We keep getting asked for a proper hand-cranked meat grinder for home cooks: people who buy a joint, cube it and want coarse mince for burgers and sausages without plugging anything in. Plan on 20,000 a year and a works cost of about €18 complete. Customers already own spare plates and knives, so it must take the standard size 10 plate, 69.5 mm across with a 10 mm centre hole, and the size 10 knife for a 12 mm square. The seat should accept a 69.85 mm size 12 plate too. It should still cut with 1 mm worn or ground off the knife.

It gets used on wooden tables and worktops 10 to 38 mm thick, without drilling them. Many tables have an apron 65 mm in from the edge, so keep clear of that. A 45 mm high dish has to go under the outlet. People drop in 25 mm cubes by the handful, so give them an opening of at least 90 x 65 mm. I want 0.8 kg a minute at an easy 60 turns. Sinewy beef takes about 14 N m to grind, and nobody should have to push harder than 75 N for that. Someone will lean on a jam with 200 N; nothing may break or bend. It lives in a low cupboard, so aim for 3.5 kg.

It's washed by hand after every use, so it must come apart without tools, and whatever touches meat must meet food-contact rules. We're an ordinary kitchenware maker: machine shop, presses and assembly here, with outside firms for iron and aluminium casting, die casting, forging, plastics and rubber moulding, wire and tube work, heat treatment, plating and enamelling, plus the usual fastener catalogues.

The designer's answer:

## What the hand and the meat ask for

Steady work is 14 N m with at most 75 N of push, so a direct crank needs at least 187 mm of radius. I take 215 mm: 14 / 0.215 = 65 N. The jam case is then 200 N × 0.215 m = 43 N m, with the hand's force acting in the middle of the grip, well outboard of the bearings.

A 215 mm crank can't swing over a table unless the barrel stands very high. The crank must therefore hang beyond the table's edge, with the outlet over the table.

## Main choices

| Question | Chosen | Alternative | Why it loses |
|---|---|---|---|
| Holding on | Screw clamp at the edge | Suction base | Leaks on grained or planked wood |
| Drive | Crank straight on the auger | 2:1 gears | Halves the push, but adds gears and a shaft to buy and wash; 65 N is already enough |
| Structure | Hopper, barrel and clamp frame in one casting | Barrel bolted to a frame | Extra machined faces and screws, and a joint that traps juice |
| Body material | Tinned ductile iron | Aluminium | Much lighter, but the clamp and ring threads wear sooner, and the neck under the barrel would need more metal |

The €18 decides the drive and the single iron casting.

## Gripping a table edge 65 mm deep

The frame's spine stands against the table edge, two soles lie on top and an M8 screw lifts a pad from below. The screw is 20 mm in from the edge and the pad's radius is 35 mm, so the clamp reaches 55 mm under the table. Moving the screw 10 mm further in would use up the whole 65 mm.

The price is stability. The soles end only about 7 mm ahead of the screw. An upward push of 65 N, 173 mm behind that edge, tips the body with 11 N m. The clamp resists with its force × (7 mm + friction × table thickness). At a friction of 0.4, a 10 mm top needs about 1,020 N and a 25 mm top about 660 N. A hard turn of the loop, 0.2 × 1,600 N × 8 mm = 2.6 N m, gives 1,600 N.

I size the frame for 3,000 N. Spine, web and outer bead act together: 3,000 N × 38 mm / 5,100 mm³, plus 6 MPa of direct pull, is about 28 MPa.

The barrel's axis is 100 mm above the table. A ring lug reaches 49 mm from the axis, so 51 mm stays free for the dish even with a lug pointing down.

## Moving 25 mm cubes to the knife

The oval hopper is 101 x 74 mm inside. Below it the auger's crests are about 30 mm apart, so a soft cube can settle in between. The lead shortens from 37 to 22 mm and the root thickens from 19 to 24 mm, which compacts the meat. Eight ribs in the barrel keep it from spinning with the auger. The front groove holds about 25 cm³ a turn, or 1.5 litres a minute at 60 turns, so 0.8 kg needs it little more than half full.

The flight is 54 mm across and the ribs leave 56 mm. That 1 mm gap has to absorb casting variation, because the ribs stay as cast.

## Keeping knife and plate pressed together

The ring presses plate on knife, knife on auger, and auger on the flange of the rear bush. The plate stands 2 mm off the floor of its seat, so the ring can follow wear. The knife touches only on four 2 mm lands, about 200 mm² together; 500 N from the ring gives 2.5 MPa, and more where they cross holes. The lands stand 1.5 mm high, and that sets the knife's wear limit.

A 4 mm key, left standing in the seat, enters the plate's notch. The plate has 24 holes of 8 mm, which open 32% of it.

The auger runs on an 18 mm journal behind and a 9.85 mm pilot in the plate's centre hole. Its tail is a 15 mm square. Counting only the 15 mm circle inside it, 43 N m gives 65 MPa in shear; with the bending, the peak tension is about 91 MPa before any notch effect.

## Pieces and how they're made

| Piece | Material | Process and what it asks |
|---|---|---|
| Body | Ductile iron, tinned | Sand cast on its centre plane with two cores; 4 mm barrel wall, 1.5° draft. Mouth milled, since the frame reaches 193 mm off the axis |
| Ring nut | Cast iron, tinned | Sand cast; bored and threaded in one chucking, with a relief behind the thread |
| Auger | Ductile iron, tinned | Sand cast with thick, sloping flights; turned, square milled |
| Clamp pad | Cast iron, tinned | Sand cast face up, drilled |
| Crank | Ductile iron, tinned | Sand cast flat; bosses faced and drilled, socket broached |
| Plate | Stainless 420 | Blanked, drilled, hardened, ground; webs over 2 mm |
| Knife | Stainless 420 | Investment cast with its relief, hardened, ground |
| Knife stud | Stainless 304 | Cold headed, thread rolled |
| Bush | Acetal | Moulded; bore drafted from both ends |
| Grip, cap | Polypropylene | Moulded, cored out, welded together |
| Grip pin | Steel C10C, zinc plated | Cold headed, knurled, pressed and riveted |
| Clamp screw | Mild steel, nickel plated | Rod threaded, bent to a loop, tip turned and peened |
| Wing head | Glass-filled nylon | Moulded over the crank screw |
| Crank screw | Stainless 304 | Bought, ISO 4017 M8 x 16 |

At 20,000 a year, patterns and moulds pay for themselves. The crank is ductile because its slender arm sees about 120 MPa of bending in a jam (39 N m / 330 mm³) and will get dropped. Body and auger are ductile too, for the 125 MPa in the body's neck and the auger's 91 MPa before any notch effect.

## Order of assembly

1. Hold the pad on the spine, run the clamp screw up into it, and peen the tip with the clamp wide open.
2. Lock the stud into the auger with food-grade thread locker and slip the bush over the tail.
3. Slide the auger in through the mouth; add knife, plate and ring.
4. Put the grip on its pin, press and rivet the pin into the crank, and weld the cap in.
5. Fit the crank on the square and tighten the wing screw.

## Check against the brief

| Target | Verdict |
|---|---|
| Size 10 and 12 plate diameters; size 10 knife | Met in size: seat 70.2 mm, 70.14 mm once tinned; 12 mm square. Whether the notches of owners' plates clear the 4 mm key is to be tested |
| 1 mm of knife wear | Met: 1.5 mm |
| 10 to 38 mm tops | Met for opening: 0 to 42 mm. Grip on thin or slippery tops to be tested |
| 65 mm to the apron | Met: 55 mm |
| 45 mm dish | Met: 51 mm at worst |
| Opening 90 x 65 mm | Met: 101 x 74 mm |
| 75 N push | Met: 65 N |
| 0.8 kg a minute | To be tested |
| 200 N jam | Missed for grip: the clamp gives way on a 10 mm top and on a 25 mm one. Strength to be tested; the neck under the barrel is the tightest spot in the body, at an estimated 125 MPa. Common grey iron breaks near 200 MPa, while ductile iron only starts to yield near 250 MPa, so body and auger are ductile like the crank, at a higher price |
| 3.5 kg | Missed: 4.7 kg |
| No tools for washing | Met: ring, plate, knife, auger, bush, crank and wing screw come off by hand |
| Food contact | To be tested; 30 µm of tin, stainless steel and acetal are chosen for it |
| €18 | Not costed; to be worked out from suppliers' prices, ductile iron included, before patterns are ordered. Served by the single casting, direct drive, blanked plate and bought screw |

The mass is in the long barrel, the frame and the auger; it buys iron's threads and stiffness. Will the buyer take 4.7 kg or slightly more, or rather have an aluminium body whose threads wear sooner? Other trade-offs remain. A hand leaning on a jam can shift the clamp even if the parts hold. On a 10 mm top, 200 N × 173 mm = 35 N m meets only 1,600 N × 11 mm = 18 N m, and on a 25 mm top 1,600 N × 17 mm = 27 N m, so the soles must become longer and wider; their size is to be worked out for a push all round the crank's circle, and costs mass and room for the dish. The crank sweeps a large circle. Castings with low ribs will let more meat slip back. The 8 mm holes give only coarse mince, so finer work needs another plate. Fingers can reach the auger through the hopper. A pusher whose collar stops on the rim before its end meets the auger must come with the grinder, at the price of one more moulding. The auger's crests pass 54 mm below the rim; the pusher's length, collar and handhold are to be worked out from that.

The model below has neither the larger soles nor the pusher yet. Both hold up its release; the questions of mass and cost must be answered before patterns are ordered.

design.py (build123d, millimetres) builds the pieces and their assembly, and ends with product, the parts list, where each made piece names the folder of its shop programs. Its other words: bodies: what moves as one, the first standing still; joins: how the copies of a body hold; joints: a tree, each at 0 in the pose drawn; after: joints that move first; holds_by: the pair that keeps a setting, or hand, or load; stops: copies that meet at the end of a range; loops: pins that close a linkage; order: each copy with the way it comes from, and how far; show: about six seconds of the product at work; stands: false if it is held, hung or bolted down; mounted: what a wall, door or bench holds; comes_out: pulls right out; yearly: how many are made in a year; spec: the ratings, loads, sizes and flows of such a product; lead: screwed in along its way.

FILE: design.py
"""Clamp-on meat grinder, size 10. The barrel lies along x, with its mouth at x = 0 and the crank behind."""
from math import cos, log, radians, sin, tan

from build123d import *


AXIS_Z, DRAFT = 224.5, 1.5

# Plate: standard size 10, 69.5 across with a 10 centre hole
PLATE_D, PLATE_BORE = 69.5, 10
PLATE_T, PLATE_X = 6, -2
HOLE_D, HOLE_RINGS = 8, ((16, 8), (26, 16))  # radius and count
KEY_R, KEY_W, NOTCH_W = 34, 4, 5  # a key left standing in the seat enters the plate's notch
KEY_RELIEF_R, KEY_RELIEF_W = 34.5, 2.4  # room for the notch's corners

# Knife and its stud: the usual 12 square of a size 10 knife
KNIFE_D, KNIFE_T, KNIFE_HUB, KNIFE_SQUARE, BLADES = 62, 9, 22, 12.4, 4
BLADE_BEVEL, BLADES_AHEAD, BEVEL_START, BEVEL_STOCK = 50, 4, 11.5, 0.6
BLADE_SECTIONS = (6, 12, 7), (KNIFE_D / 2, 7.5, 4)  # place, width and height
LAND, KNIFE_RELIEF = 2, 1.5  # only a land behind each edge touches the plate
PILOT_D, PILOT_L = 9.85, 11.5
STUD_SQUARE, STUD_ROUND, STUD_SQUARE_L, STUD_COLLAR, STUD_COLLAR_T = 12, 16, 7.5, 20, 3
STUD_M, STUD_PITCH, STUD_THREAD_L, NOSE_DEPTH = 12, 1.75, 20, 23
KNIFE_X = PLATE_X + PLATE_T
NOSE_X = KNIFE_X + KNIFE_T + STUD_COLLAR_T

# Barrel and hopper; heights are measured from the barrel's axis
BARREL_R, BARREL_END, DOME_R, DOME_END, HUB_R, HUB_END, WALL = 36, 163, 30, 173, 14.5, 187, 4
BORE_R, RIB_R, RIBS = BARREL_R - WALL, 28, 8  # as cast
CHAMBER_L, CHAMBER_STOCK = 18, 1.5  # the knife's chamber is machined true to the seat
SEAT_D, SEAT_DEPTH, THRUST_X, THRUST_D = 70.2, 6, 165, 32  # the seat takes size 10 and 12 plates
BAND_ANGLES, BAND_R, BAND_HIGH = (4, -38), 3, 0.9
HOPPER_X, HOPPER_Z, RIM_R = 134, 81, 1.5
HOPPER_TOP, HOPPER_FOOT = (55, 41), (19, 34.5)  # half axes of the ovals

# Ring nut and its square thread
RING_R, RING_L, RING_LIP, RING_OPEN, RING_WIDEST = 44, 27, 6, 63, 5
LUGS, LUG_W, LUG_R, LUG_END = 3, 14, 49, 25.5
THREAD_D, THREAD_ROOT, THREAD_L, THREAD_PLAY, LEAD = 79, 76, 17, 0.5, 4
MOUTH_GROOVE, MOUTH_TURNS, RING_GROOVE, RING_TURNS, RING_RELIEF = 2.4, 6, 2, 5, 6
THREAD_CHAMFER = 1.6  # takes the thread's ends down to its root
RING_X = PLATE_X - RING_LIP
RING_GROOVE_Z = LEAD / 4 - RING_X - 0.15  # one lug stands on top when the ring is tight

# Clamp frame
WEB_T = 5.5
RIB_X, BEAD, BACK_X, FRAME_Z = 111, (7, 4), 175, -189
SPINE_X, SPINE_T, SPINE_W, SPINE_TOP, ARM_T = 134, 15, 20, -76, 14
PANEL_X, PANEL_Z, PANEL_W, PANEL_H, PANEL_DEEP = 143, -115, 7, 71, 1.2  # sunk in both sides of the spine
CLAMP_X, BOSS_D, BOSS_TOP, BOSS_H = 114, 20, -154, 26
FOOT_X, FOOT_W, SOLE_Z, SOLE_T, ARCH_R = 106.5, 70, -100, 4.5, 24
FLANGE_X, FLANGE_Z, FLANGE_T, FLANGE_NECK, FLANGE_H, NECK_FILLET = 118.5, -88, 6.5, 36, 38, 6
SOLE_RIBS_X, BOSS_END = (111.5, 131), BOSS_TOP - BOSS_H
BEAD_PATH = [(140, -30), (143, -44), (BACK_X, -58), (BACK_X, FRAME_Z), (139, FRAME_Z), (121, -169)]
BEAD_BENDS = [10, 34, 26, 22]
WEB_OUTLINE = [(RIB_X, -BORE_R), (RIB_X, -83), (139, -83), (139, -163), (CLAMP_X, -163), (CLAMP_X, BOSS_END + 1), (130, BOSS_END + 1), (145, FRAME_Z),
               (162, -186), (171, -178), (BACK_X, -163), (BACK_X, -80), (171, -65), (BARREL_END, -54), (BARREL_END, -46), (166, -22)]

# Clamp screw and pad
CLAMP_M, CLAMP_PITCH, ROD_D, SHANK_L = 8, 1.25, 25.4 * 5 / 16, 75.5
LOOP_R, LOOP_ANGLE, LOOP_SIDE, LOOP_BASE, LOOP_TAIL = 8, 22, 19, 10, 22
LOOP = [(SHANK_L, -LOOP_ANGLE), (LOOP_SIDE, 90 + LOOP_ANGLE), (LOOP_BASE, 90 + LOOP_ANGLE), (LOOP_TAIL, 0)]  # each straight, and the bend after it
TIP_D, TIP_L, TIP_HEAD, TIP_HEAD_H = 4.3, 5.5, 6.2, 1.8
PAD_R, PAD_T, PAD_H, PAD_GAP, PAD_RIBS, PAD_RIB_T, PAD_HUB, DISH_R = 35, 4.5, 12, 5.5, 6, 6, 16, 28
FORK_END, FORK_W, FORK_PLAY, FORK_GAP = 29, 44, 1.5, 2
PAD_RECESS, PAD_RECESS_D, PAD_SOCKET, PAD_SOCKET_D, PAD_HOLE = 3, 18, 4, 8.5, 4.6
SHOULDER_Z = SOLE_Z - PAD_GAP - PAD_H + PAD_SOCKET

# Auger and bush; lengths are measured from the auger's nose
FLIGHT_D, FLIGHT_START, FLIGHT_TURNS, CREST, FLANK = 54, 3, 4.5, 4.4, 7
FRONT_LEAD, REAR_LEAD, NOSE_D, ROOT_D, COLLAR_D = 22, 37, 24, 19, 30
SHAFT_D = 18
DRIVE_SQUARE, DRIVE_L, DRIVE_ROOT = 15, 19, 0.75  # the tail inside the crank
TAIL_M, TAIL_PITCH, TAIL_DEPTH = 8, 1.25, 14
BUSH_D, BUSH_L, BUSH_WAIST, BUSH_FIT, BUSH_PLAY, BUSH_FLANGE = 22, 23, 10.5, 0.2, 0.25, 2.5  # the tin takes 0.06 of each play
COLLAR_Z = THRUST_X - BUSH_FLANGE - NOSE_X

# Crank, grip and wing screw
CRANK_X, CRANK_R, CRANK_POSE = 206, 215, 16
CRANK_HUB_D, CRANK_HUB_L, CRANK_EYE_D, CRANK_EYE_L, CRANK_T = 32, 20, 26, 17, 12
CRANK_BENDS, CRANK_BEND_R, CRANK_W = ((63, -20), (160, 20)), 75, (15, 13, 11.5, 11)
SOCKET_PLAY, SOCKET_R, SOCKET_CHAMFER, CRANK_STOCK = 0.2, 1.5, 0.7, 1.5
GRIP_L, GRIP_NECK, GRIP_D, GRIP_SWELL, GRIP_PLAY = 111, 25, 31, 70, 0.4
GRIP_WALL, GRIP_FLOOR, GRIP_RIBS, GRIP_RIB_T, CAP_T = 2.8, 4, 6, 2.1, 3
CAP_SHEAR, CAP_SHEAR_L = 0.25, 2.5  # the cap's rim is moulded this much over the grip's bore, and melts as it is welded in
GRIP_PIN_D, GRIP_PIN_L, GRIP_PIN_HEAD, GRIP_PIN_HEAD_H = 11.2, 80, 19, 6
SPIGOT_L, SPIGOT_HOLE = 11, 25.4 * 7 / 16  # the pin's knurled shank is pressed to the floor of the eye and takes the hand's bending
RIVET_D, RIVET_HOLE, RIVET_HEAD, RIVET_HEAD_H = 6.5, 6.7, 9.5, 1.8
WING_SPAN, WING_H, WING_T, WING_HUB, WING_HUB_H, WING_POSE = 38, 19, 4, 23, 11, 102
BOLT_L, BOLT_AF, BOLT_HEAD = 16, 13, 5.3  # ISO 4017 M8
WING_FLOOR = 3  # plastic under the bolt's head locks the wings on and bears on the crank
DRIVE_Z = CRANK_X - NOSE_X
TAIL_END = DRIVE_Z + DRIVE_L
EYE_Z = (CRANK_HUB_L + CRANK_EYE_L) / 2
CAP_Z = GRIP_PIN_L - 2 * GRIP_PLAY

UP = (Align.CENTER, Align.CENTER, Align.MIN)
DOWN = (Align.CENTER, Align.CENTER, Align.MAX)


def turned(*corners, axis=Axis.Z):
    """A solid of revolution from corners (radius, length) or (radius, length, rounding)."""
    points = [c[:2] if axis == Axis.Z else c[1::-1] for c in corners]
    with BuildPart() as part:
        with BuildSketch(Plane.XZ) as outline:
            Polygon(*points, align=None)
            for point, corner in zip(points, corners):
                if corner[2:]:
                    fillet(outline.vertices().sort_by_distance(point)[0], corner[2])
        revolve(axis=axis)
    return part.part


def slab(x0, x1, z0, z1, width):
    """A block of the body, drafted both ways from the centre plane."""
    with BuildPart() as part:
        with BuildSketch(Plane.XZ), Locations(((x0 + x1) / 2, (z0 + z1) / 2)):
            Rectangle(x1 - x0, z1 - z0)
        extrude(amount=width / 2, both=True, taper=DRAFT)
    return part.part


def thread_groove(inner_d, outer_d, width):
    """One turn of a right-hand square groove about Z."""
    with BuildPart() as groove:
        with BuildSketch(Plane.XZ), Locations(((inner_d + outer_d) / 4, 0)):
            Rectangle((outer_d - inner_d) / 2, width)
        sweep(path=Edge.make_helix(LEAD, LEAD, (inner_d + outer_d) / 4), is_frenet=True)
    return groove.part


def tapped(d, pitch, depth):
    """A countersunk blind thread along Z, with the drill's hole below it."""
    core, drilled = round(d - pitch, 1) / 2, depth + 3 * pitch
    return turned((0, 0), (d / 2 + 0.3, 0), (d / 2, 0.3), (d / 2, depth), (core, depth), (core, drilled), (0, drilled + 0.6 * core))


def funnel(wall=0):
    with BuildPart() as part:
        for z, (long, wide) in ((0, HOPPER_FOOT), (HOPPER_Z, HOPPER_TOP)):
            with BuildSketch(Plane.XY.offset(z)), Locations((HOPPER_X, 0)):
                Ellipse(long - 1.1 * wall, wide - wall, rotation=180)
        loft()
    return part.part


def meat_room():
    """The ribbed bore and the inside of the hopper."""
    with BuildPart() as room:
        with BuildSketch(Plane.YZ.offset(CHAMBER_L - CHAMBER_STOCK)) as flutes:
            Circle(BORE_R)
            with PolarLocations(RIB_R, RIBS):
                Polygon((0, -1.2), (0, 1.2), (6, 7.5), (6, -7.5), align=None, mode=Mode.SUBTRACT)
            fillet(flutes.vertices().filter_by(lambda v: abs(v.Y) > 1), 2.5)
        extrude(amount=THRUST_X)
        add(turned((0, 0), (BARREL_R, 0), (BARREL_R, BARREL_END - 13), (BORE_R - 4, BARREL_END - WALL - 0.5, 5), (THRUST_D / 2 + 3, THRUST_X - 1.5, 3), (0, THRUST_X - 1.5), axis=Axis.X), mode=Mode.INTERSECT)
        with Locations(Plane.YZ):
            Cylinder(BORE_R - CHAMBER_STOCK, CHAMBER_L - CHAMBER_STOCK, align=UP)
        add(funnel(WALL))
    return room.part


def arch_room():
    """The tunnel between the soles."""
    with BuildPart() as room:
        with BuildSketch(Plane.YZ.offset(SPINE_X - 1)), Locations((0, SOLE_Z)):
            Ellipse(ARCH_R - 1, ARCH_R + 2)
        extrude(amount=FOOT_X - SPINE_X - 10)
    return room.part


def foot():
    """The arched foot with its two soles, and the flange that carries the barrel."""
    with BuildPart() as part:
        with BuildSketch(Plane.YZ.offset(FOOT_X)), Locations((0, SOLE_Z)):
            Ellipse(ARCH_R - 1 + WALL, ARCH_R + 2 + WALL)
            Polygon((-FOOT_W / 2, 0), (FOOT_W / 2, 0), (FOOT_W / 2, SOLE_T), (0, SOLE_T + 2), (-FOOT_W / 2, SOLE_T), align=None)
            Rectangle(2 * FOOT_W, FOOT_W, align=(Align.CENTER, Align.MAX), mode=Mode.SUBTRACT)
        extrude(amount=SPINE_X - FOOT_X + WALL)
        add(slab(FOOT_X, SPINE_X + WALL, SOLE_Z - 5, 0, FOOT_W + 2), mode=Mode.INTERSECT)
        with BuildPart():
            with BuildSketch(Plane.YZ.offset(FLANGE_X)) as bell:
                with Locations((0, FLANGE_Z)):
                    Ellipse(FOOT_W / 2 - 1, FLANGE_H)
                with Locations((0, -BORE_R + 4)):
                    Rectangle(FLANGE_NECK, FLANGE_H, align=(Align.CENTER, Align.MAX))
                fillet(bell.vertices().filter_by_position(Axis.Y, SOLE_Z + 20, -BARREL_R), 10)
            extrude(amount=FLANGE_T, both=True)
            add(slab(FLANGE_X - FLANGE_T / 2, FLANGE_X + FLANGE_T / 2, SOLE_Z + 1, 0, FOOT_W), mode=Mode.INTERSECT)
        fillet(part.edges(Select.NEW).filter_by_position(Axis.Z, SOLE_Z + 2 * SOLE_T, 0), 3)
        for x in SOLE_RIBS_X:
            with Locations(Location((x, 0, SOLE_Z + SOLE_T + 0.5), (90, 0, 0))):
                tip = FOOT_W / 2 - 0.5
                add(turned((0, -tip), (3, -tip, 2.5), (4, 0), (3, tip, 2.5), (0, tip)))
    return part.part


def frame():
    """Web, spine with the lower arm, screw boss and outer bead."""
    rear, low = SPINE_X + SPINE_T, BOSS_TOP - ARM_T
    with BuildPart() as part:
        with BuildSketch(Plane.XZ):
            Polygon(*WEB_OUTLINE, align=None)
        extrude(amount=WEB_T / 2, both=True, taper=DRAFT)
        with BuildPart() as spine:
            with BuildSketch(Plane.XZ) as outline:
                Polygon((CLAMP_X, BOSS_TOP - 0.5), (CLAMP_X, low), (rear, low), (rear, SPINE_TOP), (SPINE_X, SPINE_TOP), (SPINE_X, BOSS_TOP - 0.5), align=None)
                for corner, radius in (((rear, low), 8), ((rear, SPINE_TOP), 3), ((SPINE_X, BOSS_TOP), 3)):
                    fillet(outline.vertices().sort_by_distance(corner)[0], radius)
            extrude(amount=SPINE_W / 2 - 0.5, both=True, taper=DRAFT)
            fillet(spine.faces().filter_by(Axis.Y).edges(), 1.5)
            with BuildPart(mode=Mode.PRIVATE) as panel:
                with BuildSketch(Plane.XZ.offset(SPINE_W / 2 - 0.5)), Locations((PANEL_X, PANEL_Z)):
                    RectangleRounded(PANEL_W, PANEL_H, 3)
                extrude(amount=-PANEL_DEEP, taper=30)
                mirror(about=Plane.XZ)
            add(panel.part, mode=Mode.SUBTRACT)
        fillet(part.edges(Select.NEW).filter_by(lambda e: e.center().X > rear - 3 or e.center().Z < low + 2).filter_by(lambda e: abs(e.center().Y) > 2), 2.5)
        with BuildPart():
            with Locations((CLAMP_X, 0, BOSS_TOP)):
                Cylinder(BOSS_D / 2, BOSS_H, align=DOWN)
            add(slab(CLAMP_X - BOSS_D, CLAMP_X + BOSS_D, BOSS_END, BOSS_TOP, BOSS_D + 2), mode=Mode.INTERSECT)
        with BuildLine(Plane.XZ) as bead:
            FilletPolyline(*BEAD_PATH, radius=BEAD_BENDS)
        with BuildSketch(Plane(bead.line @ 0, x_dir=(0, 1, 0), z_dir=bead.line % 0)):
            Ellipse(*BEAD)
        sweep()
    return part.part


def body_outside():
    """The casting's outer form, before it is cored and machined."""
    with BuildPart() as body:
        add(turned((0, 0), (BARREL_R, 0), (BARREL_R, BARREL_END - 1, 4), (DOME_R, BARREL_END), (DOME_R - 1, DOME_END - 2, 6), (HUB_R + 0.5, DOME_END, 2),
                   (HUB_R, HUB_END - 1, 1.5), (0, HUB_END), axis=Axis.X).rotate(Axis.X, 180))
        add(funnel())
        fillet(body.edges(Select.NEW), 3)
        fillet(body.faces().sort_by(Axis.Z)[-1].edges(), RIM_R)
        add(foot())
        fillet(body.edges(Select.NEW), NECK_FILLET)
        add(frame())
        fillet(body.edges(Select.NEW).filter_by_position(Axis.Z, FLANGE_Z + FLANGE_H - 10, 0).filter_by_position(Axis.X, FLANGE_X, HUB_END), 1.5)
        add(turned((0, 0), (THREAD_D / 2 - THREAD_CHAMFER, 0), (THREAD_D / 2, THREAD_CHAMFER), (THREAD_D / 2, THREAD_L), (BARREL_R - 1, THREAD_L + 2), (0, THREAD_L + 2), axis=Axis.X))
        band = turned((0, THREAD_L), (BAND_R, THREAD_L), (BAND_R, BARREL_END - 4, 2.5), (0, BARREL_END - 4), axis=Axis.X)
        for angle in BAND_ANGLES:
            r = BARREL_R + BAND_HIGH - BAND_R
            with Locations(*[(0, side * r * cos(radians(angle)), r * sin(radians(angle))) for side in (-1, 1)]):
                add(band)
    return body.part


def make_body():
    """Machined: plate seat with its key, knife chamber, thrust face, hub bore, ring thread and clamp thread."""
    with BuildPart() as body:
        add(body_outside())
        add([meat_room(), arch_room()], mode=Mode.SUBTRACT)
        with BuildSketch(Plane.YZ):
            Circle(SEAT_D / 2)
            with Locations((0, KEY_R + KEY_W / 2)):
                SlotCenterToCenter(KEY_W, KEY_W, rotation=90, mode=Mode.SUBTRACT)
            with Locations((0, KEY_RELIEF_R)), GridLocations(KEY_W + KEY_RELIEF_W, 0, 2, 1):
                Circle(KEY_RELIEF_W / 2)
        extrude(amount=SEAT_DEPTH, mode=Mode.SUBTRACT)
        with Locations(Plane.YZ):
            Cylinder(BORE_R, CHAMBER_L, align=UP, mode=Mode.SUBTRACT)
            Cylinder(THRUST_D / 2, THRUST_X, align=UP, mode=Mode.SUBTRACT)
            Cylinder(BUSH_D / 2, HUB_END + 1, align=UP, mode=Mode.SUBTRACT)
            groove = thread_groove(THREAD_ROOT, THREAD_D + 1, MOUTH_GROOVE)
            for turn in range(-1, MOUTH_TURNS - 1):
                with Locations((0, 0, turn * LEAD)):
                    add(groove, mode=Mode.SUBTRACT)
        with Locations((CLAMP_X, 0, BOSS_TOP + 1)):
            Cylinder(CLAMP_M / 2, BOSS_H + 2, align=DOWN, mode=Mode.SUBTRACT)
    return body.part


def ring_outside():
    with BuildPart() as ring:
        add(turned((0, 0), (RING_R - 0.2, 0, 4.5), (RING_R, RING_WIDEST), (RING_R - 0.5, RING_L - 6), (RING_R - 1.2, RING_L), (0, RING_L)))
        with BuildPart(mode=Mode.PRIVATE) as lug:
            with BuildSketch(Plane.XY.offset(RING_WIDEST)), Locations((LUG_R - 5, 0)):
                RectangleRounded(10, LUG_W, 2)
            extrude(amount=LUG_END - RING_WIDEST, taper=DRAFT)
            fillet(lug.edges().group_by(Axis.Z)[-1], 1.2)
            extrude(lug.faces().sort_by(Axis.Z)[0], amount=1.2, taper=45)
        with PolarLocations(0, LUGS, 180):
            add(lug.part)
    return ring.part


def make_ring():
    crest, root = THREAD_ROOT + THREAD_PLAY, THREAD_D + THREAD_PLAY
    with BuildPart() as ring:
        add(ring_outside())
        add(turned((0, 0), (RING_OPEN / 2 + 2.5, 0), (RING_OPEN / 2, 2), (RING_OPEN / 2, RING_LIP), (crest / 2 + THREAD_CHAMFER, RING_LIP),
                   (crest / 2 + THREAD_CHAMFER, RING_LIP + RING_RELIEF),
                   (crest / 2, RING_LIP + RING_RELIEF + THREAD_CHAMFER), (crest / 2, RING_L - THREAD_CHAMFER), (crest / 2 + THREAD_CHAMFER, RING_L), (0, RING_L)), mode=Mode.SUBTRACT)
        groove = thread_groove(crest - 1, root, RING_GROOVE)
        for turn in range(RING_TURNS):
            with Locations((0, 0, RING_GROOVE_Z + turn * LEAD)):
                add(groove, mode=Mode.SUBTRACT)
    return ring.part


def make_plate():
    with BuildPart() as plate:
        with BuildSketch():
            Circle(PLATE_D / 2)
            Circle(PLATE_BORE / 2, mode=Mode.SUBTRACT)
            for radius, count in HOLE_RINGS:
                with PolarLocations(radius, count, 180 / count):
                    Circle(HOLE_D / 2, mode=Mode.SUBTRACT)
            with Locations((-KEY_R - NOTCH_W / 2, 0)):
                SlotCenterToCenter(NOTCH_W, NOTCH_W, mode=Mode.SUBTRACT)
        extrude(amount=PLATE_T)
    return plate.part


def knife_cross():
    """Four tapering arms on a hub with a square hole."""
    edge = -BLADES_AHEAD - BEVEL_STOCK
    with BuildPart() as knife:
        with BuildPart(mode=Mode.PRIVATE) as blade:
            for x, wide, high in BLADE_SECTIONS:
                with BuildSketch(Plane.YZ.offset(x)):
                    Polygon((edge, 0), (edge + wide, 0), (edge + wide - 0.5, high), (edge + high / tan(radians(BLADE_BEVEL)), high), align=None)
            loft()
        with PolarLocations(0, BLADES):
            add(blade.part)
        Cylinder(KNIFE_D / 2, KNIFE_T, align=UP, mode=Mode.INTERSECT)
        Cylinder(KNIFE_HUB / 2, KNIFE_T, align=UP)
        with BuildSketch():
            RectangleRounded(KNIFE_SQUARE, KNIFE_SQUARE, 1)
        extrude(amount=KNIFE_T, mode=Mode.SUBTRACT)
    return knife.part


def knife_relief():
    """The cast clearance under the hub and behind the lands."""
    front, back = -BLADES_AHEAD - 2 * BEVEL_STOCK, LAND - BLADES_AHEAD
    with BuildPart() as relief:
        Cylinder(KNIFE_D, 2 * KNIFE_RELIEF)
        with BuildSketch(Plane.YZ.offset(KNIFE_SQUARE / 2 + 1)):
            Polygon((front, -LAND), (back - LAND, -LAND), (back + LAND, LAND), (front, LAND), align=None)
        land = extrude(amount=KNIFE_D / 2, mode=Mode.PRIVATE)
        with PolarLocations(0, BLADES):
            add(land, mode=Mode.SUBTRACT)
    return relief.part


def make_knife():
    """Four narrow lands lie on the plate, and their leading edges are ground to a bevel."""
    with BuildPart() as knife:
        add(knife_cross())
        add(knife_relief(), mode=Mode.SUBTRACT)
        with BuildSketch(Plane.YZ.offset(BEVEL_START)), Locations((-BLADES_AHEAD, 0)):
            Polygon((0, 0), (KNIFE_T / tan(radians(BLADE_BEVEL)), KNIFE_T), (-1, KNIFE_T), (-1, 0), align=None)
        wheel = extrude(amount=KNIFE_D / 2, mode=Mode.PRIVATE)
        with PolarLocations(0, BLADES):
            add(wheel, mode=Mode.SUBTRACT)
    return knife.part

def make_stud():
    """Pilot, knife square, collar and thread; the knife's drag screws it tighter."""
    square, neck = -STUD_COLLAR_T - STUD_SQUARE_L, (STUD_M - 0.65 * STUD_PITCH) / 2
    with BuildPart() as stud:
        add(turned((0, square - PILOT_L), (PILOT_D / 2, square - PILOT_L, 2), (PILOT_D / 2, square), (STUD_ROUND / 2, square), (STUD_ROUND / 2, 0), (0, 0)))
        Box(STUD_SQUARE, STUD_SQUARE, 100, mode=Mode.INTERSECT)
        add(turned((0, -STUD_COLLAR_T), (STUD_COLLAR / 2, -STUD_COLLAR_T), (STUD_COLLAR / 2, 0), (neck, 0), (neck, STUD_PITCH), (STUD_M / 2, STUD_PITCH),
                   (STUD_M / 2, STUD_THREAD_L), (0, STUD_THREAD_L)))
    return stud.part

def flight(stock=0):
    """A left-hand flight with hollow flanks; its lead shortens toward the knife."""
    steps, diameter = 12, FLIGHT_D + 2 * stock
    flank = [(r, CREST / 2 + FLANK * log(FLIGHT_D / 2 / r)) for r in (diameter / 2 + 1, 16, 8)]
    with BuildPart() as part:
        sections = []
        for turn in [k / steps for k in range(round(FLIGHT_TURNS * steps) + 1)]:
            z = FLIGHT_START + turn * (FRONT_LEAD + (REAR_LEAD - FRONT_LEAD) * turn / FLIGHT_TURNS / 2)
            with BuildLine(mode=Mode.PRIVATE) as outline:
                front, rear = [ThreePointArc(*[(r, 0, z + side * half) for r, half in flank]) for side in (-1, 1)]
                Line(front @ 0, rear @ 0)
                Line(front @ 1, rear @ 1)
            sections.append(Face(outline.wire()).rotate(Axis.Z, -360 * turn))
        loft(sections)
        with Locations((0, 0, -stock)):
            Cylinder(diameter / 2, COLLAR_Z - 0.5 + stock, rotation=(0, 0, 45), align=UP, mode=Mode.INTERSECT)
    return part.part


def make_auger():
    """The root thickens toward the knife; the collar bears on the bush, and the square tail takes the crank."""
    with BuildPart() as auger:
        add(turned((0, 0), (NOSE_D / 2, 0), (ROOT_D / 2, COLLAR_Z - 9, 6), (COLLAR_D / 2, COLLAR_Z - 4), (COLLAR_D / 2, COLLAR_Z), (SHAFT_D / 2, COLLAR_Z, 0.4),
                   (SHAFT_D / 2, TAIL_END - 1), (SHAFT_D / 2 - 1, TAIL_END), (0, TAIL_END)))
        add(flight())
        with BuildPart(mode=Mode.PRIVATE) as flat:
            with Locations((DRIVE_SQUARE / 2, 0, DRIVE_Z)):
                Box(SHAFT_D / 2, SHAFT_D, DRIVE_L, align=(Align.MIN, Align.CENTER, Align.MIN))
            fillet(flat.edges().filter_by(Axis.Y).group_by(Axis.Z)[0], DRIVE_ROOT)
        with PolarLocations(0, 4):
            add(flat.part, mode=Mode.SUBTRACT)
        add(tapped(STUD_M, STUD_PITCH, NOSE_DEPTH), mode=Mode.SUBTRACT)
        with Locations(Location((0, 0, TAIL_END), (180, 0, 0))):
            add(tapped(TAIL_M, TAIL_PITCH, TAIL_DEPTH), mode=Mode.SUBTRACT)
    return auger.part


def bush_room():
    """The bore, with half a degree of draft from both ends."""
    r = (SHAFT_D + BUSH_PLAY) / 2
    return turned((0, -BUSH_FLANGE), (r + 0.8, -BUSH_FLANGE), (r + 0.11, 0.7 - BUSH_FLANGE), (r, BUSH_WAIST), (r + 0.11, BUSH_L), (0, BUSH_L))


def make_bush():
    """A plain flanged sleeve: the auger's collar keeps it in, and it slides out with the auger for washing."""
    r = (BUSH_D - BUSH_FIT) / 2
    with BuildPart() as bush:
        add(turned((0, -BUSH_FLANGE), (COLLAR_D / 2, -BUSH_FLANGE), (COLLAR_D / 2, 0), (r, 0), (r, BUSH_L - 1.5), (r - 0.7, BUSH_L), (0, BUSH_L)))
        add(bush_room(), mode=Mode.SUBTRACT)
    return bush.part


def crank_casting():
    """The S-shaped arm and its two bosses, drafted from their middle plane."""
    line = [(0, 0), *CRANK_BENDS, (CRANK_R, 0)]
    bosses = ((0, CRANK_HUB_D, CRANK_HUB_L), (CRANK_R, CRANK_EYE_D, CRANK_EYE_L))
    with BuildPart() as crank:
        with BuildSketch(Plane.XY.offset(CRANK_HUB_L / 2)) as outline:
            with BuildLine():
                sides = [FilletPolyline(*[(x, y + side * w / 2) for (x, y), w in zip(line, CRANK_W)], radius=CRANK_BEND_R) for side in (-1, 1)]
                Line(sides[0] @ 0, sides[1] @ 0)
                Line(sides[0] @ 1, sides[1] @ 1)
            make_face()
            for x, d, _ in bosses:
                with Locations((x, 0)):
                    Circle(d / 2 - 1)
                fillet([v for v in outline.vertices() if abs((Vector(v) - (x, 0)).length - d / 2 + 1) < 0.01 and 0 < v.X < CRANK_R and abs(v.Y) > 0.1], d / 2 + 4)
        extrude(amount=CRANK_T / 2, both=True, taper=2 * DRAFT)
        fillet(crank.faces().filter_by(Axis.Z).edges(), 2)
        for x, d, length in bosses:
            half = length / 2 + CRANK_STOCK
            with Locations((x, 0, CRANK_HUB_L / 2)):
                add(turned((0, -half), (d / 2 - 0.4, -half, 4), (d / 2, 0), (d / 2 - 0.4, half, 4), (0, half)))
    return crank.part


def make_crank():
    with BuildPart() as crank:
        add(crank_casting())
        for x, length in ((0, CRANK_HUB_L), (CRANK_R, CRANK_EYE_L)):
            with Locations((x, 0, (CRANK_HUB_L + length) / 2)):
                Cylinder(CRANK_HUB_D, 2 * CRANK_STOCK, align=UP, mode=Mode.SUBTRACT)
            with Locations((x, 0, (CRANK_HUB_L - length) / 2)):
                Cylinder(CRANK_HUB_D, 2 * CRANK_STOCK, align=DOWN, mode=Mode.SUBTRACT)
        with BuildSketch():
            RectangleRounded(DRIVE_SQUARE + SOCKET_PLAY, DRIVE_SQUARE + SOCKET_PLAY, SOCKET_R)
            with Locations((CRANK_R, 0)):
                Circle(RIVET_HOLE / 2)
        extrude(amount=CRANK_HUB_L, mode=Mode.SUBTRACT)
        chamfer(crank.faces().sort_by(Axis.Z)[0].inner_wires()[0].edges(), SOCKET_CHAMFER)
        with Locations((CRANK_R, 0, EYE_Z)):
            Cylinder(SPIGOT_HOLE / 2, SPIGOT_L, align=DOWN, mode=Mode.SUBTRACT)
    return crank.part


def grip_outside():
    return turned((0, 0), (GRIP_NECK / 2 - 1, 0, 2), (GRIP_NECK / 2 + 0.6, 8, 30), (GRIP_D / 2 - 0.4, GRIP_SWELL, 600), (GRIP_D / 2, GRIP_L, 2), (0, GRIP_L))


def grip_hollow():
    return turned((0, GRIP_FLOOR), (GRIP_NECK / 2 - GRIP_WALL, GRIP_FLOOR, 1), (GRIP_D / 2 - GRIP_WALL, GRIP_L), (0, GRIP_L))


def grip_room():
    """Cored from the outer end; the ribs end under the pin's head and the cap."""
    bore = (GRIP_PIN_D + GRIP_PLAY) / 2
    with BuildPart() as room:
        add(grip_hollow())
        with BuildPart(mode=Mode.PRIVATE) as rib:
            for z, t, r in ((GRIP_FLOOR - 1, GRIP_RIB_T + 0.6, bore + 0.2), (CAP_Z, GRIP_RIB_T - 0.6, bore + 1)):
                with BuildSketch(Plane.XY.offset(z)), Locations((r, 0)):
                    Rectangle(GRIP_D / 2 - r, t, align=(Align.MIN, Align.CENTER))
            loft()
        with PolarLocations(0, GRIP_RIBS):
            add(rib.part, mode=Mode.SUBTRACT)
        Cylinder(bore, GRIP_FLOOR + 1, align=UP)
    return room.part


def make_grip():
    with BuildPart() as grip:
        add(grip_outside())
        add(grip_room(), mode=Mode.SUBTRACT)
    return grip.part


def make_cap():
    """Welded flush into the grip's end; its skirt runs on the pin's head."""
    r = (GRIP_PIN_HEAD + GRIP_PLAY) / 2
    with BuildPart() as cap:
        add(grip_hollow())
        split(bisect_by=Plane.XY.offset(CAP_Z))
        add(turned((0, CAP_Z), (r + 0.5, CAP_Z), (r + 0.05, CAP_Z + 0.5), (r - 0.2, GRIP_L - CAP_T, 0.8), (0, GRIP_L - CAP_T)), mode=Mode.SUBTRACT)
    return cap.part


def make_grip_pin():
    """Its shoulder lies on the floor of the crank's eye, and its tail is riveted over."""
    top, tail = GRIP_PIN_L + GRIP_PIN_HEAD_H, -CRANK_EYE_L
    return turned((0, tail - RIVET_HEAD_H), (RIVET_HEAD / 2, tail - RIVET_HEAD_H, 1), (RIVET_HEAD / 2, tail), (RIVET_D / 2, tail),
                  (RIVET_D / 2, -SPIGOT_L), (GRIP_PIN_D / 2 - 0.3, -SPIGOT_L), (GRIP_PIN_D / 2, 1 - SPIGOT_L),
                  (GRIP_PIN_D / 2, GRIP_PIN_L), (GRIP_PIN_HEAD / 2, GRIP_PIN_L), (GRIP_PIN_HEAD / 2, top), (0, top))


def make_bolt():
    with BuildPart() as bolt:
        with BuildSketch():
            RegularPolygon(BOLT_AF / 2, 6, major_radius=False)
        extrude(amount=BOLT_HEAD)
        Cylinder(TAIL_M / 2, BOLT_L, align=DOWN)
    return bolt.part


def wing_outside():
    tip = WING_SPAN / 2
    with BuildPart() as wing:
        with BuildSketch(Plane.XZ) as ears:
            Polygon((-tip, 0), (tip, 0), (tip - 0.5, WING_H + 2), (0, WING_HUB_H - 1), (0.5 - tip, WING_H + 2), align=None)
            fillet(ears.vertices().group_by(Axis.Y)[-1], 5)
        extrude(amount=WING_T, both=True)
        with BuildSketch():
            SlotOverall(WING_SPAN + 1, WING_T)
        extrude(amount=WING_H + 2, taper=1, mode=Mode.INTERSECT)
        add(turned((0, 0), (WING_HUB / 2, 0), (WING_HUB / 2 - 0.2, 4), (WING_HUB / 2 - 1.5, 5), (WING_HUB / 2 - 2, WING_HUB_H, 3), (0, WING_HUB_H)))
    return wing.part


def make_wing():
    with BuildPart() as wing:
        add(wing_outside())
        with Locations((0, 0, WING_FLOOR)):
            add(make_bolt(), mode=Mode.SUBTRACT)
    return wing.part


def clamp_rod():
    with BuildPart() as rod:
        with BuildLine():
            at, way = Vector(0, 0, 0), Vector(0, 0, -1)
            for length, angle in LOOP:
                Line(at, at := at + way * length)
                if angle:
                    centre = at + way.rotate(Axis.Y, 90 if angle > 0 else -90) * LOOP_R
                    TangentArc(at, at := centre + (at - centre).rotate(Axis.Y, angle), tangent=way)
                    way = way.rotate(Axis.Y, angle)
        with BuildSketch():
            Circle(ROD_D / 2)
        sweep()
    return rod.part


def make_clamp_screw():
    """The shoulder pushes the pad; the tip turns in it, and its head, peened over with end play, draws the pad down again."""
    top = TIP_L + TIP_HEAD_H
    with BuildPart() as screw:
        add(clamp_rod())
        add(turned((0, 0), (TIP_D / 2, 0), (TIP_D / 2, TIP_L), (TIP_HEAD / 2, TIP_L), (TIP_HEAD / 2, top, 1), (0, top)))
    return screw.part


def pad_outside():
    """A ribbed dish whose fork rides on the frame's spine. Its face is z = 0."""
    with BuildPart() as pad:
        add(turned((0, 0), (PAD_R, 0), (PAD_R - 0.25, -PAD_T, 2), (0, -PAD_T)))
        with BuildSketch(), Locations((FORK_END / 2, 0)):
            RectangleRounded(FORK_END, FORK_W, 2)
        extrude(amount=-PAD_T, taper=2 * DRAFT)
        with BuildPart():
            with BuildSketch(Plane.XY.offset(-1)), PolarLocations(0, PAD_RIBS // 2, 90):
                Rectangle(2 * PAD_R, PAD_RIB_T)
            extrude(amount=-PAD_H, taper=2 * DRAFT)
            add(turned((0, -1), (PAD_HUB / 2 + 1, -1), (PAD_HUB / 2, -PAD_H - 1), (0, -PAD_H - 1)))
            add(turned((0, -1), (DISH_R + 3, -1), (PAD_HUB / 2, -PAD_T - 5), (0, -PAD_T - 5)))
            add(turned((0, -1), (DISH_R + 4, -1), (DISH_R / 2 + 2, -PAD_H, 22), (0, -PAD_H)), mode=Mode.INTERSECT)
        with BuildSketch(), Locations((SPINE_X - CLAMP_X - FORK_GAP + PAD_R / 2, 0)):
            RectangleRounded(PAD_R, SPINE_W + 2 * FORK_PLAY, 2)
        extrude(amount=-PAD_H, taper=-DRAFT, mode=Mode.SUBTRACT)
    return pad.part


def make_pad():
    with BuildPart() as pad:
        add(pad_outside())
        Cylinder(PAD_RECESS_D / 2, PAD_RECESS, align=DOWN, mode=Mode.SUBTRACT)
        Cylinder(PAD_HOLE / 2, PAD_H, align=DOWN, mode=Mode.SUBTRACT)
        with Locations((0, 0, -PAD_H)):
            Cylinder(PAD_SOCKET_D / 2, PAD_SOCKET, align=UP, mode=Mode.SUBTRACT)
    return pad.part


def on_axis(x, angle=0):
    return Pos(x, 0, AXIS_Z) * Rot(0, 90, 0) * Rot(0, 0, angle)


if __name__ == "__main__":
    eye = on_axis(CRANK_X + EYE_Z, CRANK_POSE) * Pos(CRANK_R, 0, 0)
    wing = on_axis(CRANK_X + CRANK_HUB_L, WING_POSE)
    assembly = Compound(children=[
        Pos(0, 0, AXIS_Z) * make_body(),  # Body-1
        on_axis(RING_X) * make_ring(),  # Ring nut-1
        on_axis(PLATE_X) * make_plate(),  # Plate-1
        on_axis(KNIFE_X, CRANK_POSE) * make_knife(),  # Knife-1
        on_axis(NOSE_X, CRANK_POSE) * make_stud(),  # Knife stud-1
        on_axis(NOSE_X, CRANK_POSE) * make_auger(),  # Auger-1
        on_axis(THRUST_X) * make_bush(),  # Bush-1
        on_axis(CRANK_X, CRANK_POSE) * make_crank(),  # Crank-1
        eye * make_grip_pin(),  # Grip pin-1
        eye * Pos(0, 0, GRIP_PLAY) * make_grip(),  # Grip-1
        eye * Pos(0, 0, GRIP_PLAY) * make_cap(),  # Grip cap-1
        wing * make_wing(),  # Wing head-1
        wing * Pos(0, 0, WING_FLOOR) * make_bolt(),  # Crank screw-1
        Pos(CLAMP_X, 0, AXIS_Z + SHOULDER_Z) * make_clamp_screw(),  # Clamp screw-1
        Pos(CLAMP_X, 0, AXIS_Z + SOLE_Z - PAD_GAP) * make_pad(),  # Clamp pad-1
    ])


def thread(male, d, pitch, start, end):
    return {"male": male, "d": d, "pitch": pitch, "from": start, "to": end}


def made(folder, material, finish, **more):
    return {"folder": folder, "material": material, "finish": finish, **more}


FRONT, BACK = [-1, 0, 0], [1, 0, 0]
ON_AXIS = [0, 0, AXIS_Z]
GRIP_AT = [CRANK_X + EYE_Z, CRANK_R * sin(radians(CRANK_POSE)), AXIS_Z - CRANK_R * cos(radians(CRANK_POSE))]
RING_OFF = 360 * (RING_L + RING_X) / LEAD
PAD_DROP = SOLE_Z - PAD_GAP - PAD_H - BOSS_TOP
CLAMP_OPEN, CLAMP_SHUT = -360 * PAD_DROP / CLAMP_PITCH, 360 * PAD_GAP / CLAMP_PITCH

product = {
    "name": "Hand-cranked meat grinder, size 10",
    "yearly": 20000,
    "pieces": {
        "Body": made("body", "ductile iron", "tin", threads=[thread(False, CLAMP_M, CLAMP_PITCH, [CLAMP_X, 0, BOSS_TOP], [CLAMP_X, 0, BOSS_END])]),
        "Ring nut": made("ring_nut", "cast iron", "tin"),
        "Plate": made("plate", "stainless steel 420", "stainless steel"),
        "Knife": made("knife", "stainless steel 420", "stainless steel"),
        "Knife stud": made("knife_stud", "stainless steel 304", "stainless steel", threads=[thread(True, STUD_M, STUD_PITCH, [0, 0, STUD_PITCH], [0, 0, STUD_THREAD_L])]),
        "Auger": made("auger", "ductile iron", "tin", threads=[thread(False, STUD_M, STUD_PITCH, [0, 0, 0], [0, 0, NOSE_DEPTH])]),
        "Bush": made("bush", "acetal (POM)", "#e8e0cc plastic"),
        "Crank": made("crank", "ductile iron", "tin"),
        "Grip pin": made("grip_pin", "cold-heading steel C10C", "zinc steel", set=True),
        "Grip": made("grip", "PP", "black plastic"),
        "Grip cap": made("grip_cap", "PP", "black plastic"),
        "Wing head": made("wing_head", "PA6-GF30", "black plastic"),
        "Clamp screw": made("clamp_screw", "mild steel S235", "nickel", set=True, threads=[thread(True, CLAMP_M, CLAMP_PITCH, [0, 0, 0], [0, 0, -SHANK_L + 2])]),
        "Clamp pad": made("clamp_pad", "cast iron", "tin"),
        "Crank screw": {"bought": f"ISO4017 M{TAIL_M}x{BOLT_L}", "material": "stainless steel 304", "finish": "stainless steel"},
    },
    "bodies": {
        "frame": ["Body-1", "Bush-1"],
        "plate": ["Plate-1"],
        "ring": ["Ring nut-1"],
        # These turn as one; for washing, the wing screw, the crank and the knife come off by hand and the auger slides out with its bush
        "auger": ["Auger-1", "Knife stud-1", "Knife-1", "Crank-1", "Grip pin-1", "Crank screw-1", "Wing head-1"],
        "grip": ["Grip-1", "Grip cap-1"],
        "screw": ["Clamp screw-1"],
        "pad": ["Clamp pad-1"],
    },
    "joins": [
        ["Grip pin-1", "Crank-1", "press"],
        ["Grip pin-1", "Crank-1", "stake"],
        ["Grip cap-1", "Grip-1", "weld"],
        ["Wing head-1", "Crank screw-1", "overmould"],
        ["Knife stud-1", "Auger-1", "glue"],  # screwed in with food-grade thread locker, so that cranking backward leaves it tight
    ],
    "joints": [
        {"name": "crank", "type": "hinge", "on": "frame", "moves": "auger", "at": [HUB_END, 0, AXIS_Z], "axis": FRONT, "holds_by": "hand"},
        {"name": "grip", "type": "hinge", "on": "auger", "moves": "grip", "at": GRIP_AT, "axis": BACK},
        {"name": "ring", "type": "screw", "on": "frame", "moves": "ring", "at": ON_AXIS, "axis": FRONT, "pitch": LEAD, "range": [0, RING_OFF], "comes_out": True},
        {"name": "plate", "type": "slide", "on": "frame", "moves": "plate", "at": ON_AXIS, "axis": FRONT, "range": [0, PILOT_L + 1], "after": {"ring": RING_OFF}, "comes_out": True},
        {"name": "clamp", "type": "screw", "on": "frame", "moves": "screw", "at": [CLAMP_X, 0, AXIS_Z + BOSS_TOP], "axis": [0, 0, 1], "pitch": CLAMP_PITCH,
         "range": [CLAMP_OPEN, CLAMP_SHUT]},
        {"name": "pad", "type": "slide", "on": "frame", "moves": "pad", "at": [CLAMP_X, 0, AXIS_Z + SHOULDER_Z], "axis": [0, 0, 1], "range": [-PAD_DROP, PAD_GAP]},
    ],
    "stops": [{"joint": "pad", "at": end, "between": ["Clamp pad-1", "Body-1"]} for end in (-PAD_DROP, PAD_GAP)],
    "loops": [{"between": ["screw", "pad"], "at": [CLAMP_X, 0, AXIS_Z + SHOULDER_Z + TIP_L / 2], "axis": [0, 0, 1]}],
    "order": [
        {"put": ["Body-1"]},
        {"put": ["Clamp pad-1"], "from": FRONT, "travel": 70},
        {"put": ["Clamp screw-1"], "from": [0, 0, -1], "travel": 85},  # peened with the clamp wide open: split jaws hold the shank, and a cranked punch reaches in under the foot's arch
        {"group": "auger", "steps": [{"put": ["Auger-1"]}, {"put": ["Knife stud-1"], "from": FRONT, "travel": 25}, {"put": ["Bush-1"], "from": BACK, "travel": 70}]},
        {"put": ["@auger"], "from": FRONT, "travel": 235},
        {"put": ["Knife-1"], "from": FRONT, "travel": 30},
        {"put": ["Plate-1"], "from": FRONT, "travel": 20},
        {"put": ["Ring nut-1"], "from": FRONT, "travel": 26, "lead": LEAD, "at": ON_AXIS},
        {"group": "crank", "steps": [{"put": ["Crank-1"]}, {"put": ["Grip-1"], "from": BACK, "travel": 10}, {"put": ["Grip pin-1"], "from": BACK, "travel": 135},
                                     {"put": ["Grip cap-1"], "from": BACK, "travel": 35}]},
        {"put": ["@crank"], "from": BACK, "travel": 30},
        # The wing head is not pushed on: it is moulded over the screw
        {"group": "wing screw", "steps": [{"put": ["Crank screw-1"]}, {"put": ["Wing head-1"], "from": BACK, "travel": 20}]},
        {"put": ["@wing screw"], "from": BACK, "travel": 25},
    ],
    "show": [{"move": {"clamp": -7200}, "seconds": 1.5}, {"move": {"clamp": -5400}, "seconds": 1}, {"move": {"crank": 1080}, "seconds": 4, "steady": True}],
    "spec": {
        "grams": 4700,
        "use": "kitchen, wet",
        # 14 N m is steady work, and 200 N on the grip is a hand leaning on a jam
        "loads": [{"joint": "crank", "newton_metres": 14}, {"on": "Grip-1", "newtons": 200, "way": [0, -1, 0]},
                  {"on": "Clamp pad-1", "newtons": 3000, "way": [0, 0, -1]}, {"on": "Plate-1", "newtons": 1000, "way": FRONT}],
        "flows": [{"of": "meat", "in": [HOPPER_X, 0, AXIS_Z + HOPPER_Z - 5], "out": [PLATE_X + 1, 6, AXIS_Z + 15], "bore": 6}],
    },
    "stands": False,
    "mounted": ["Body-1"],  # nothing is bolted down: its own clamp squeezes the table between the soles and the pad
}
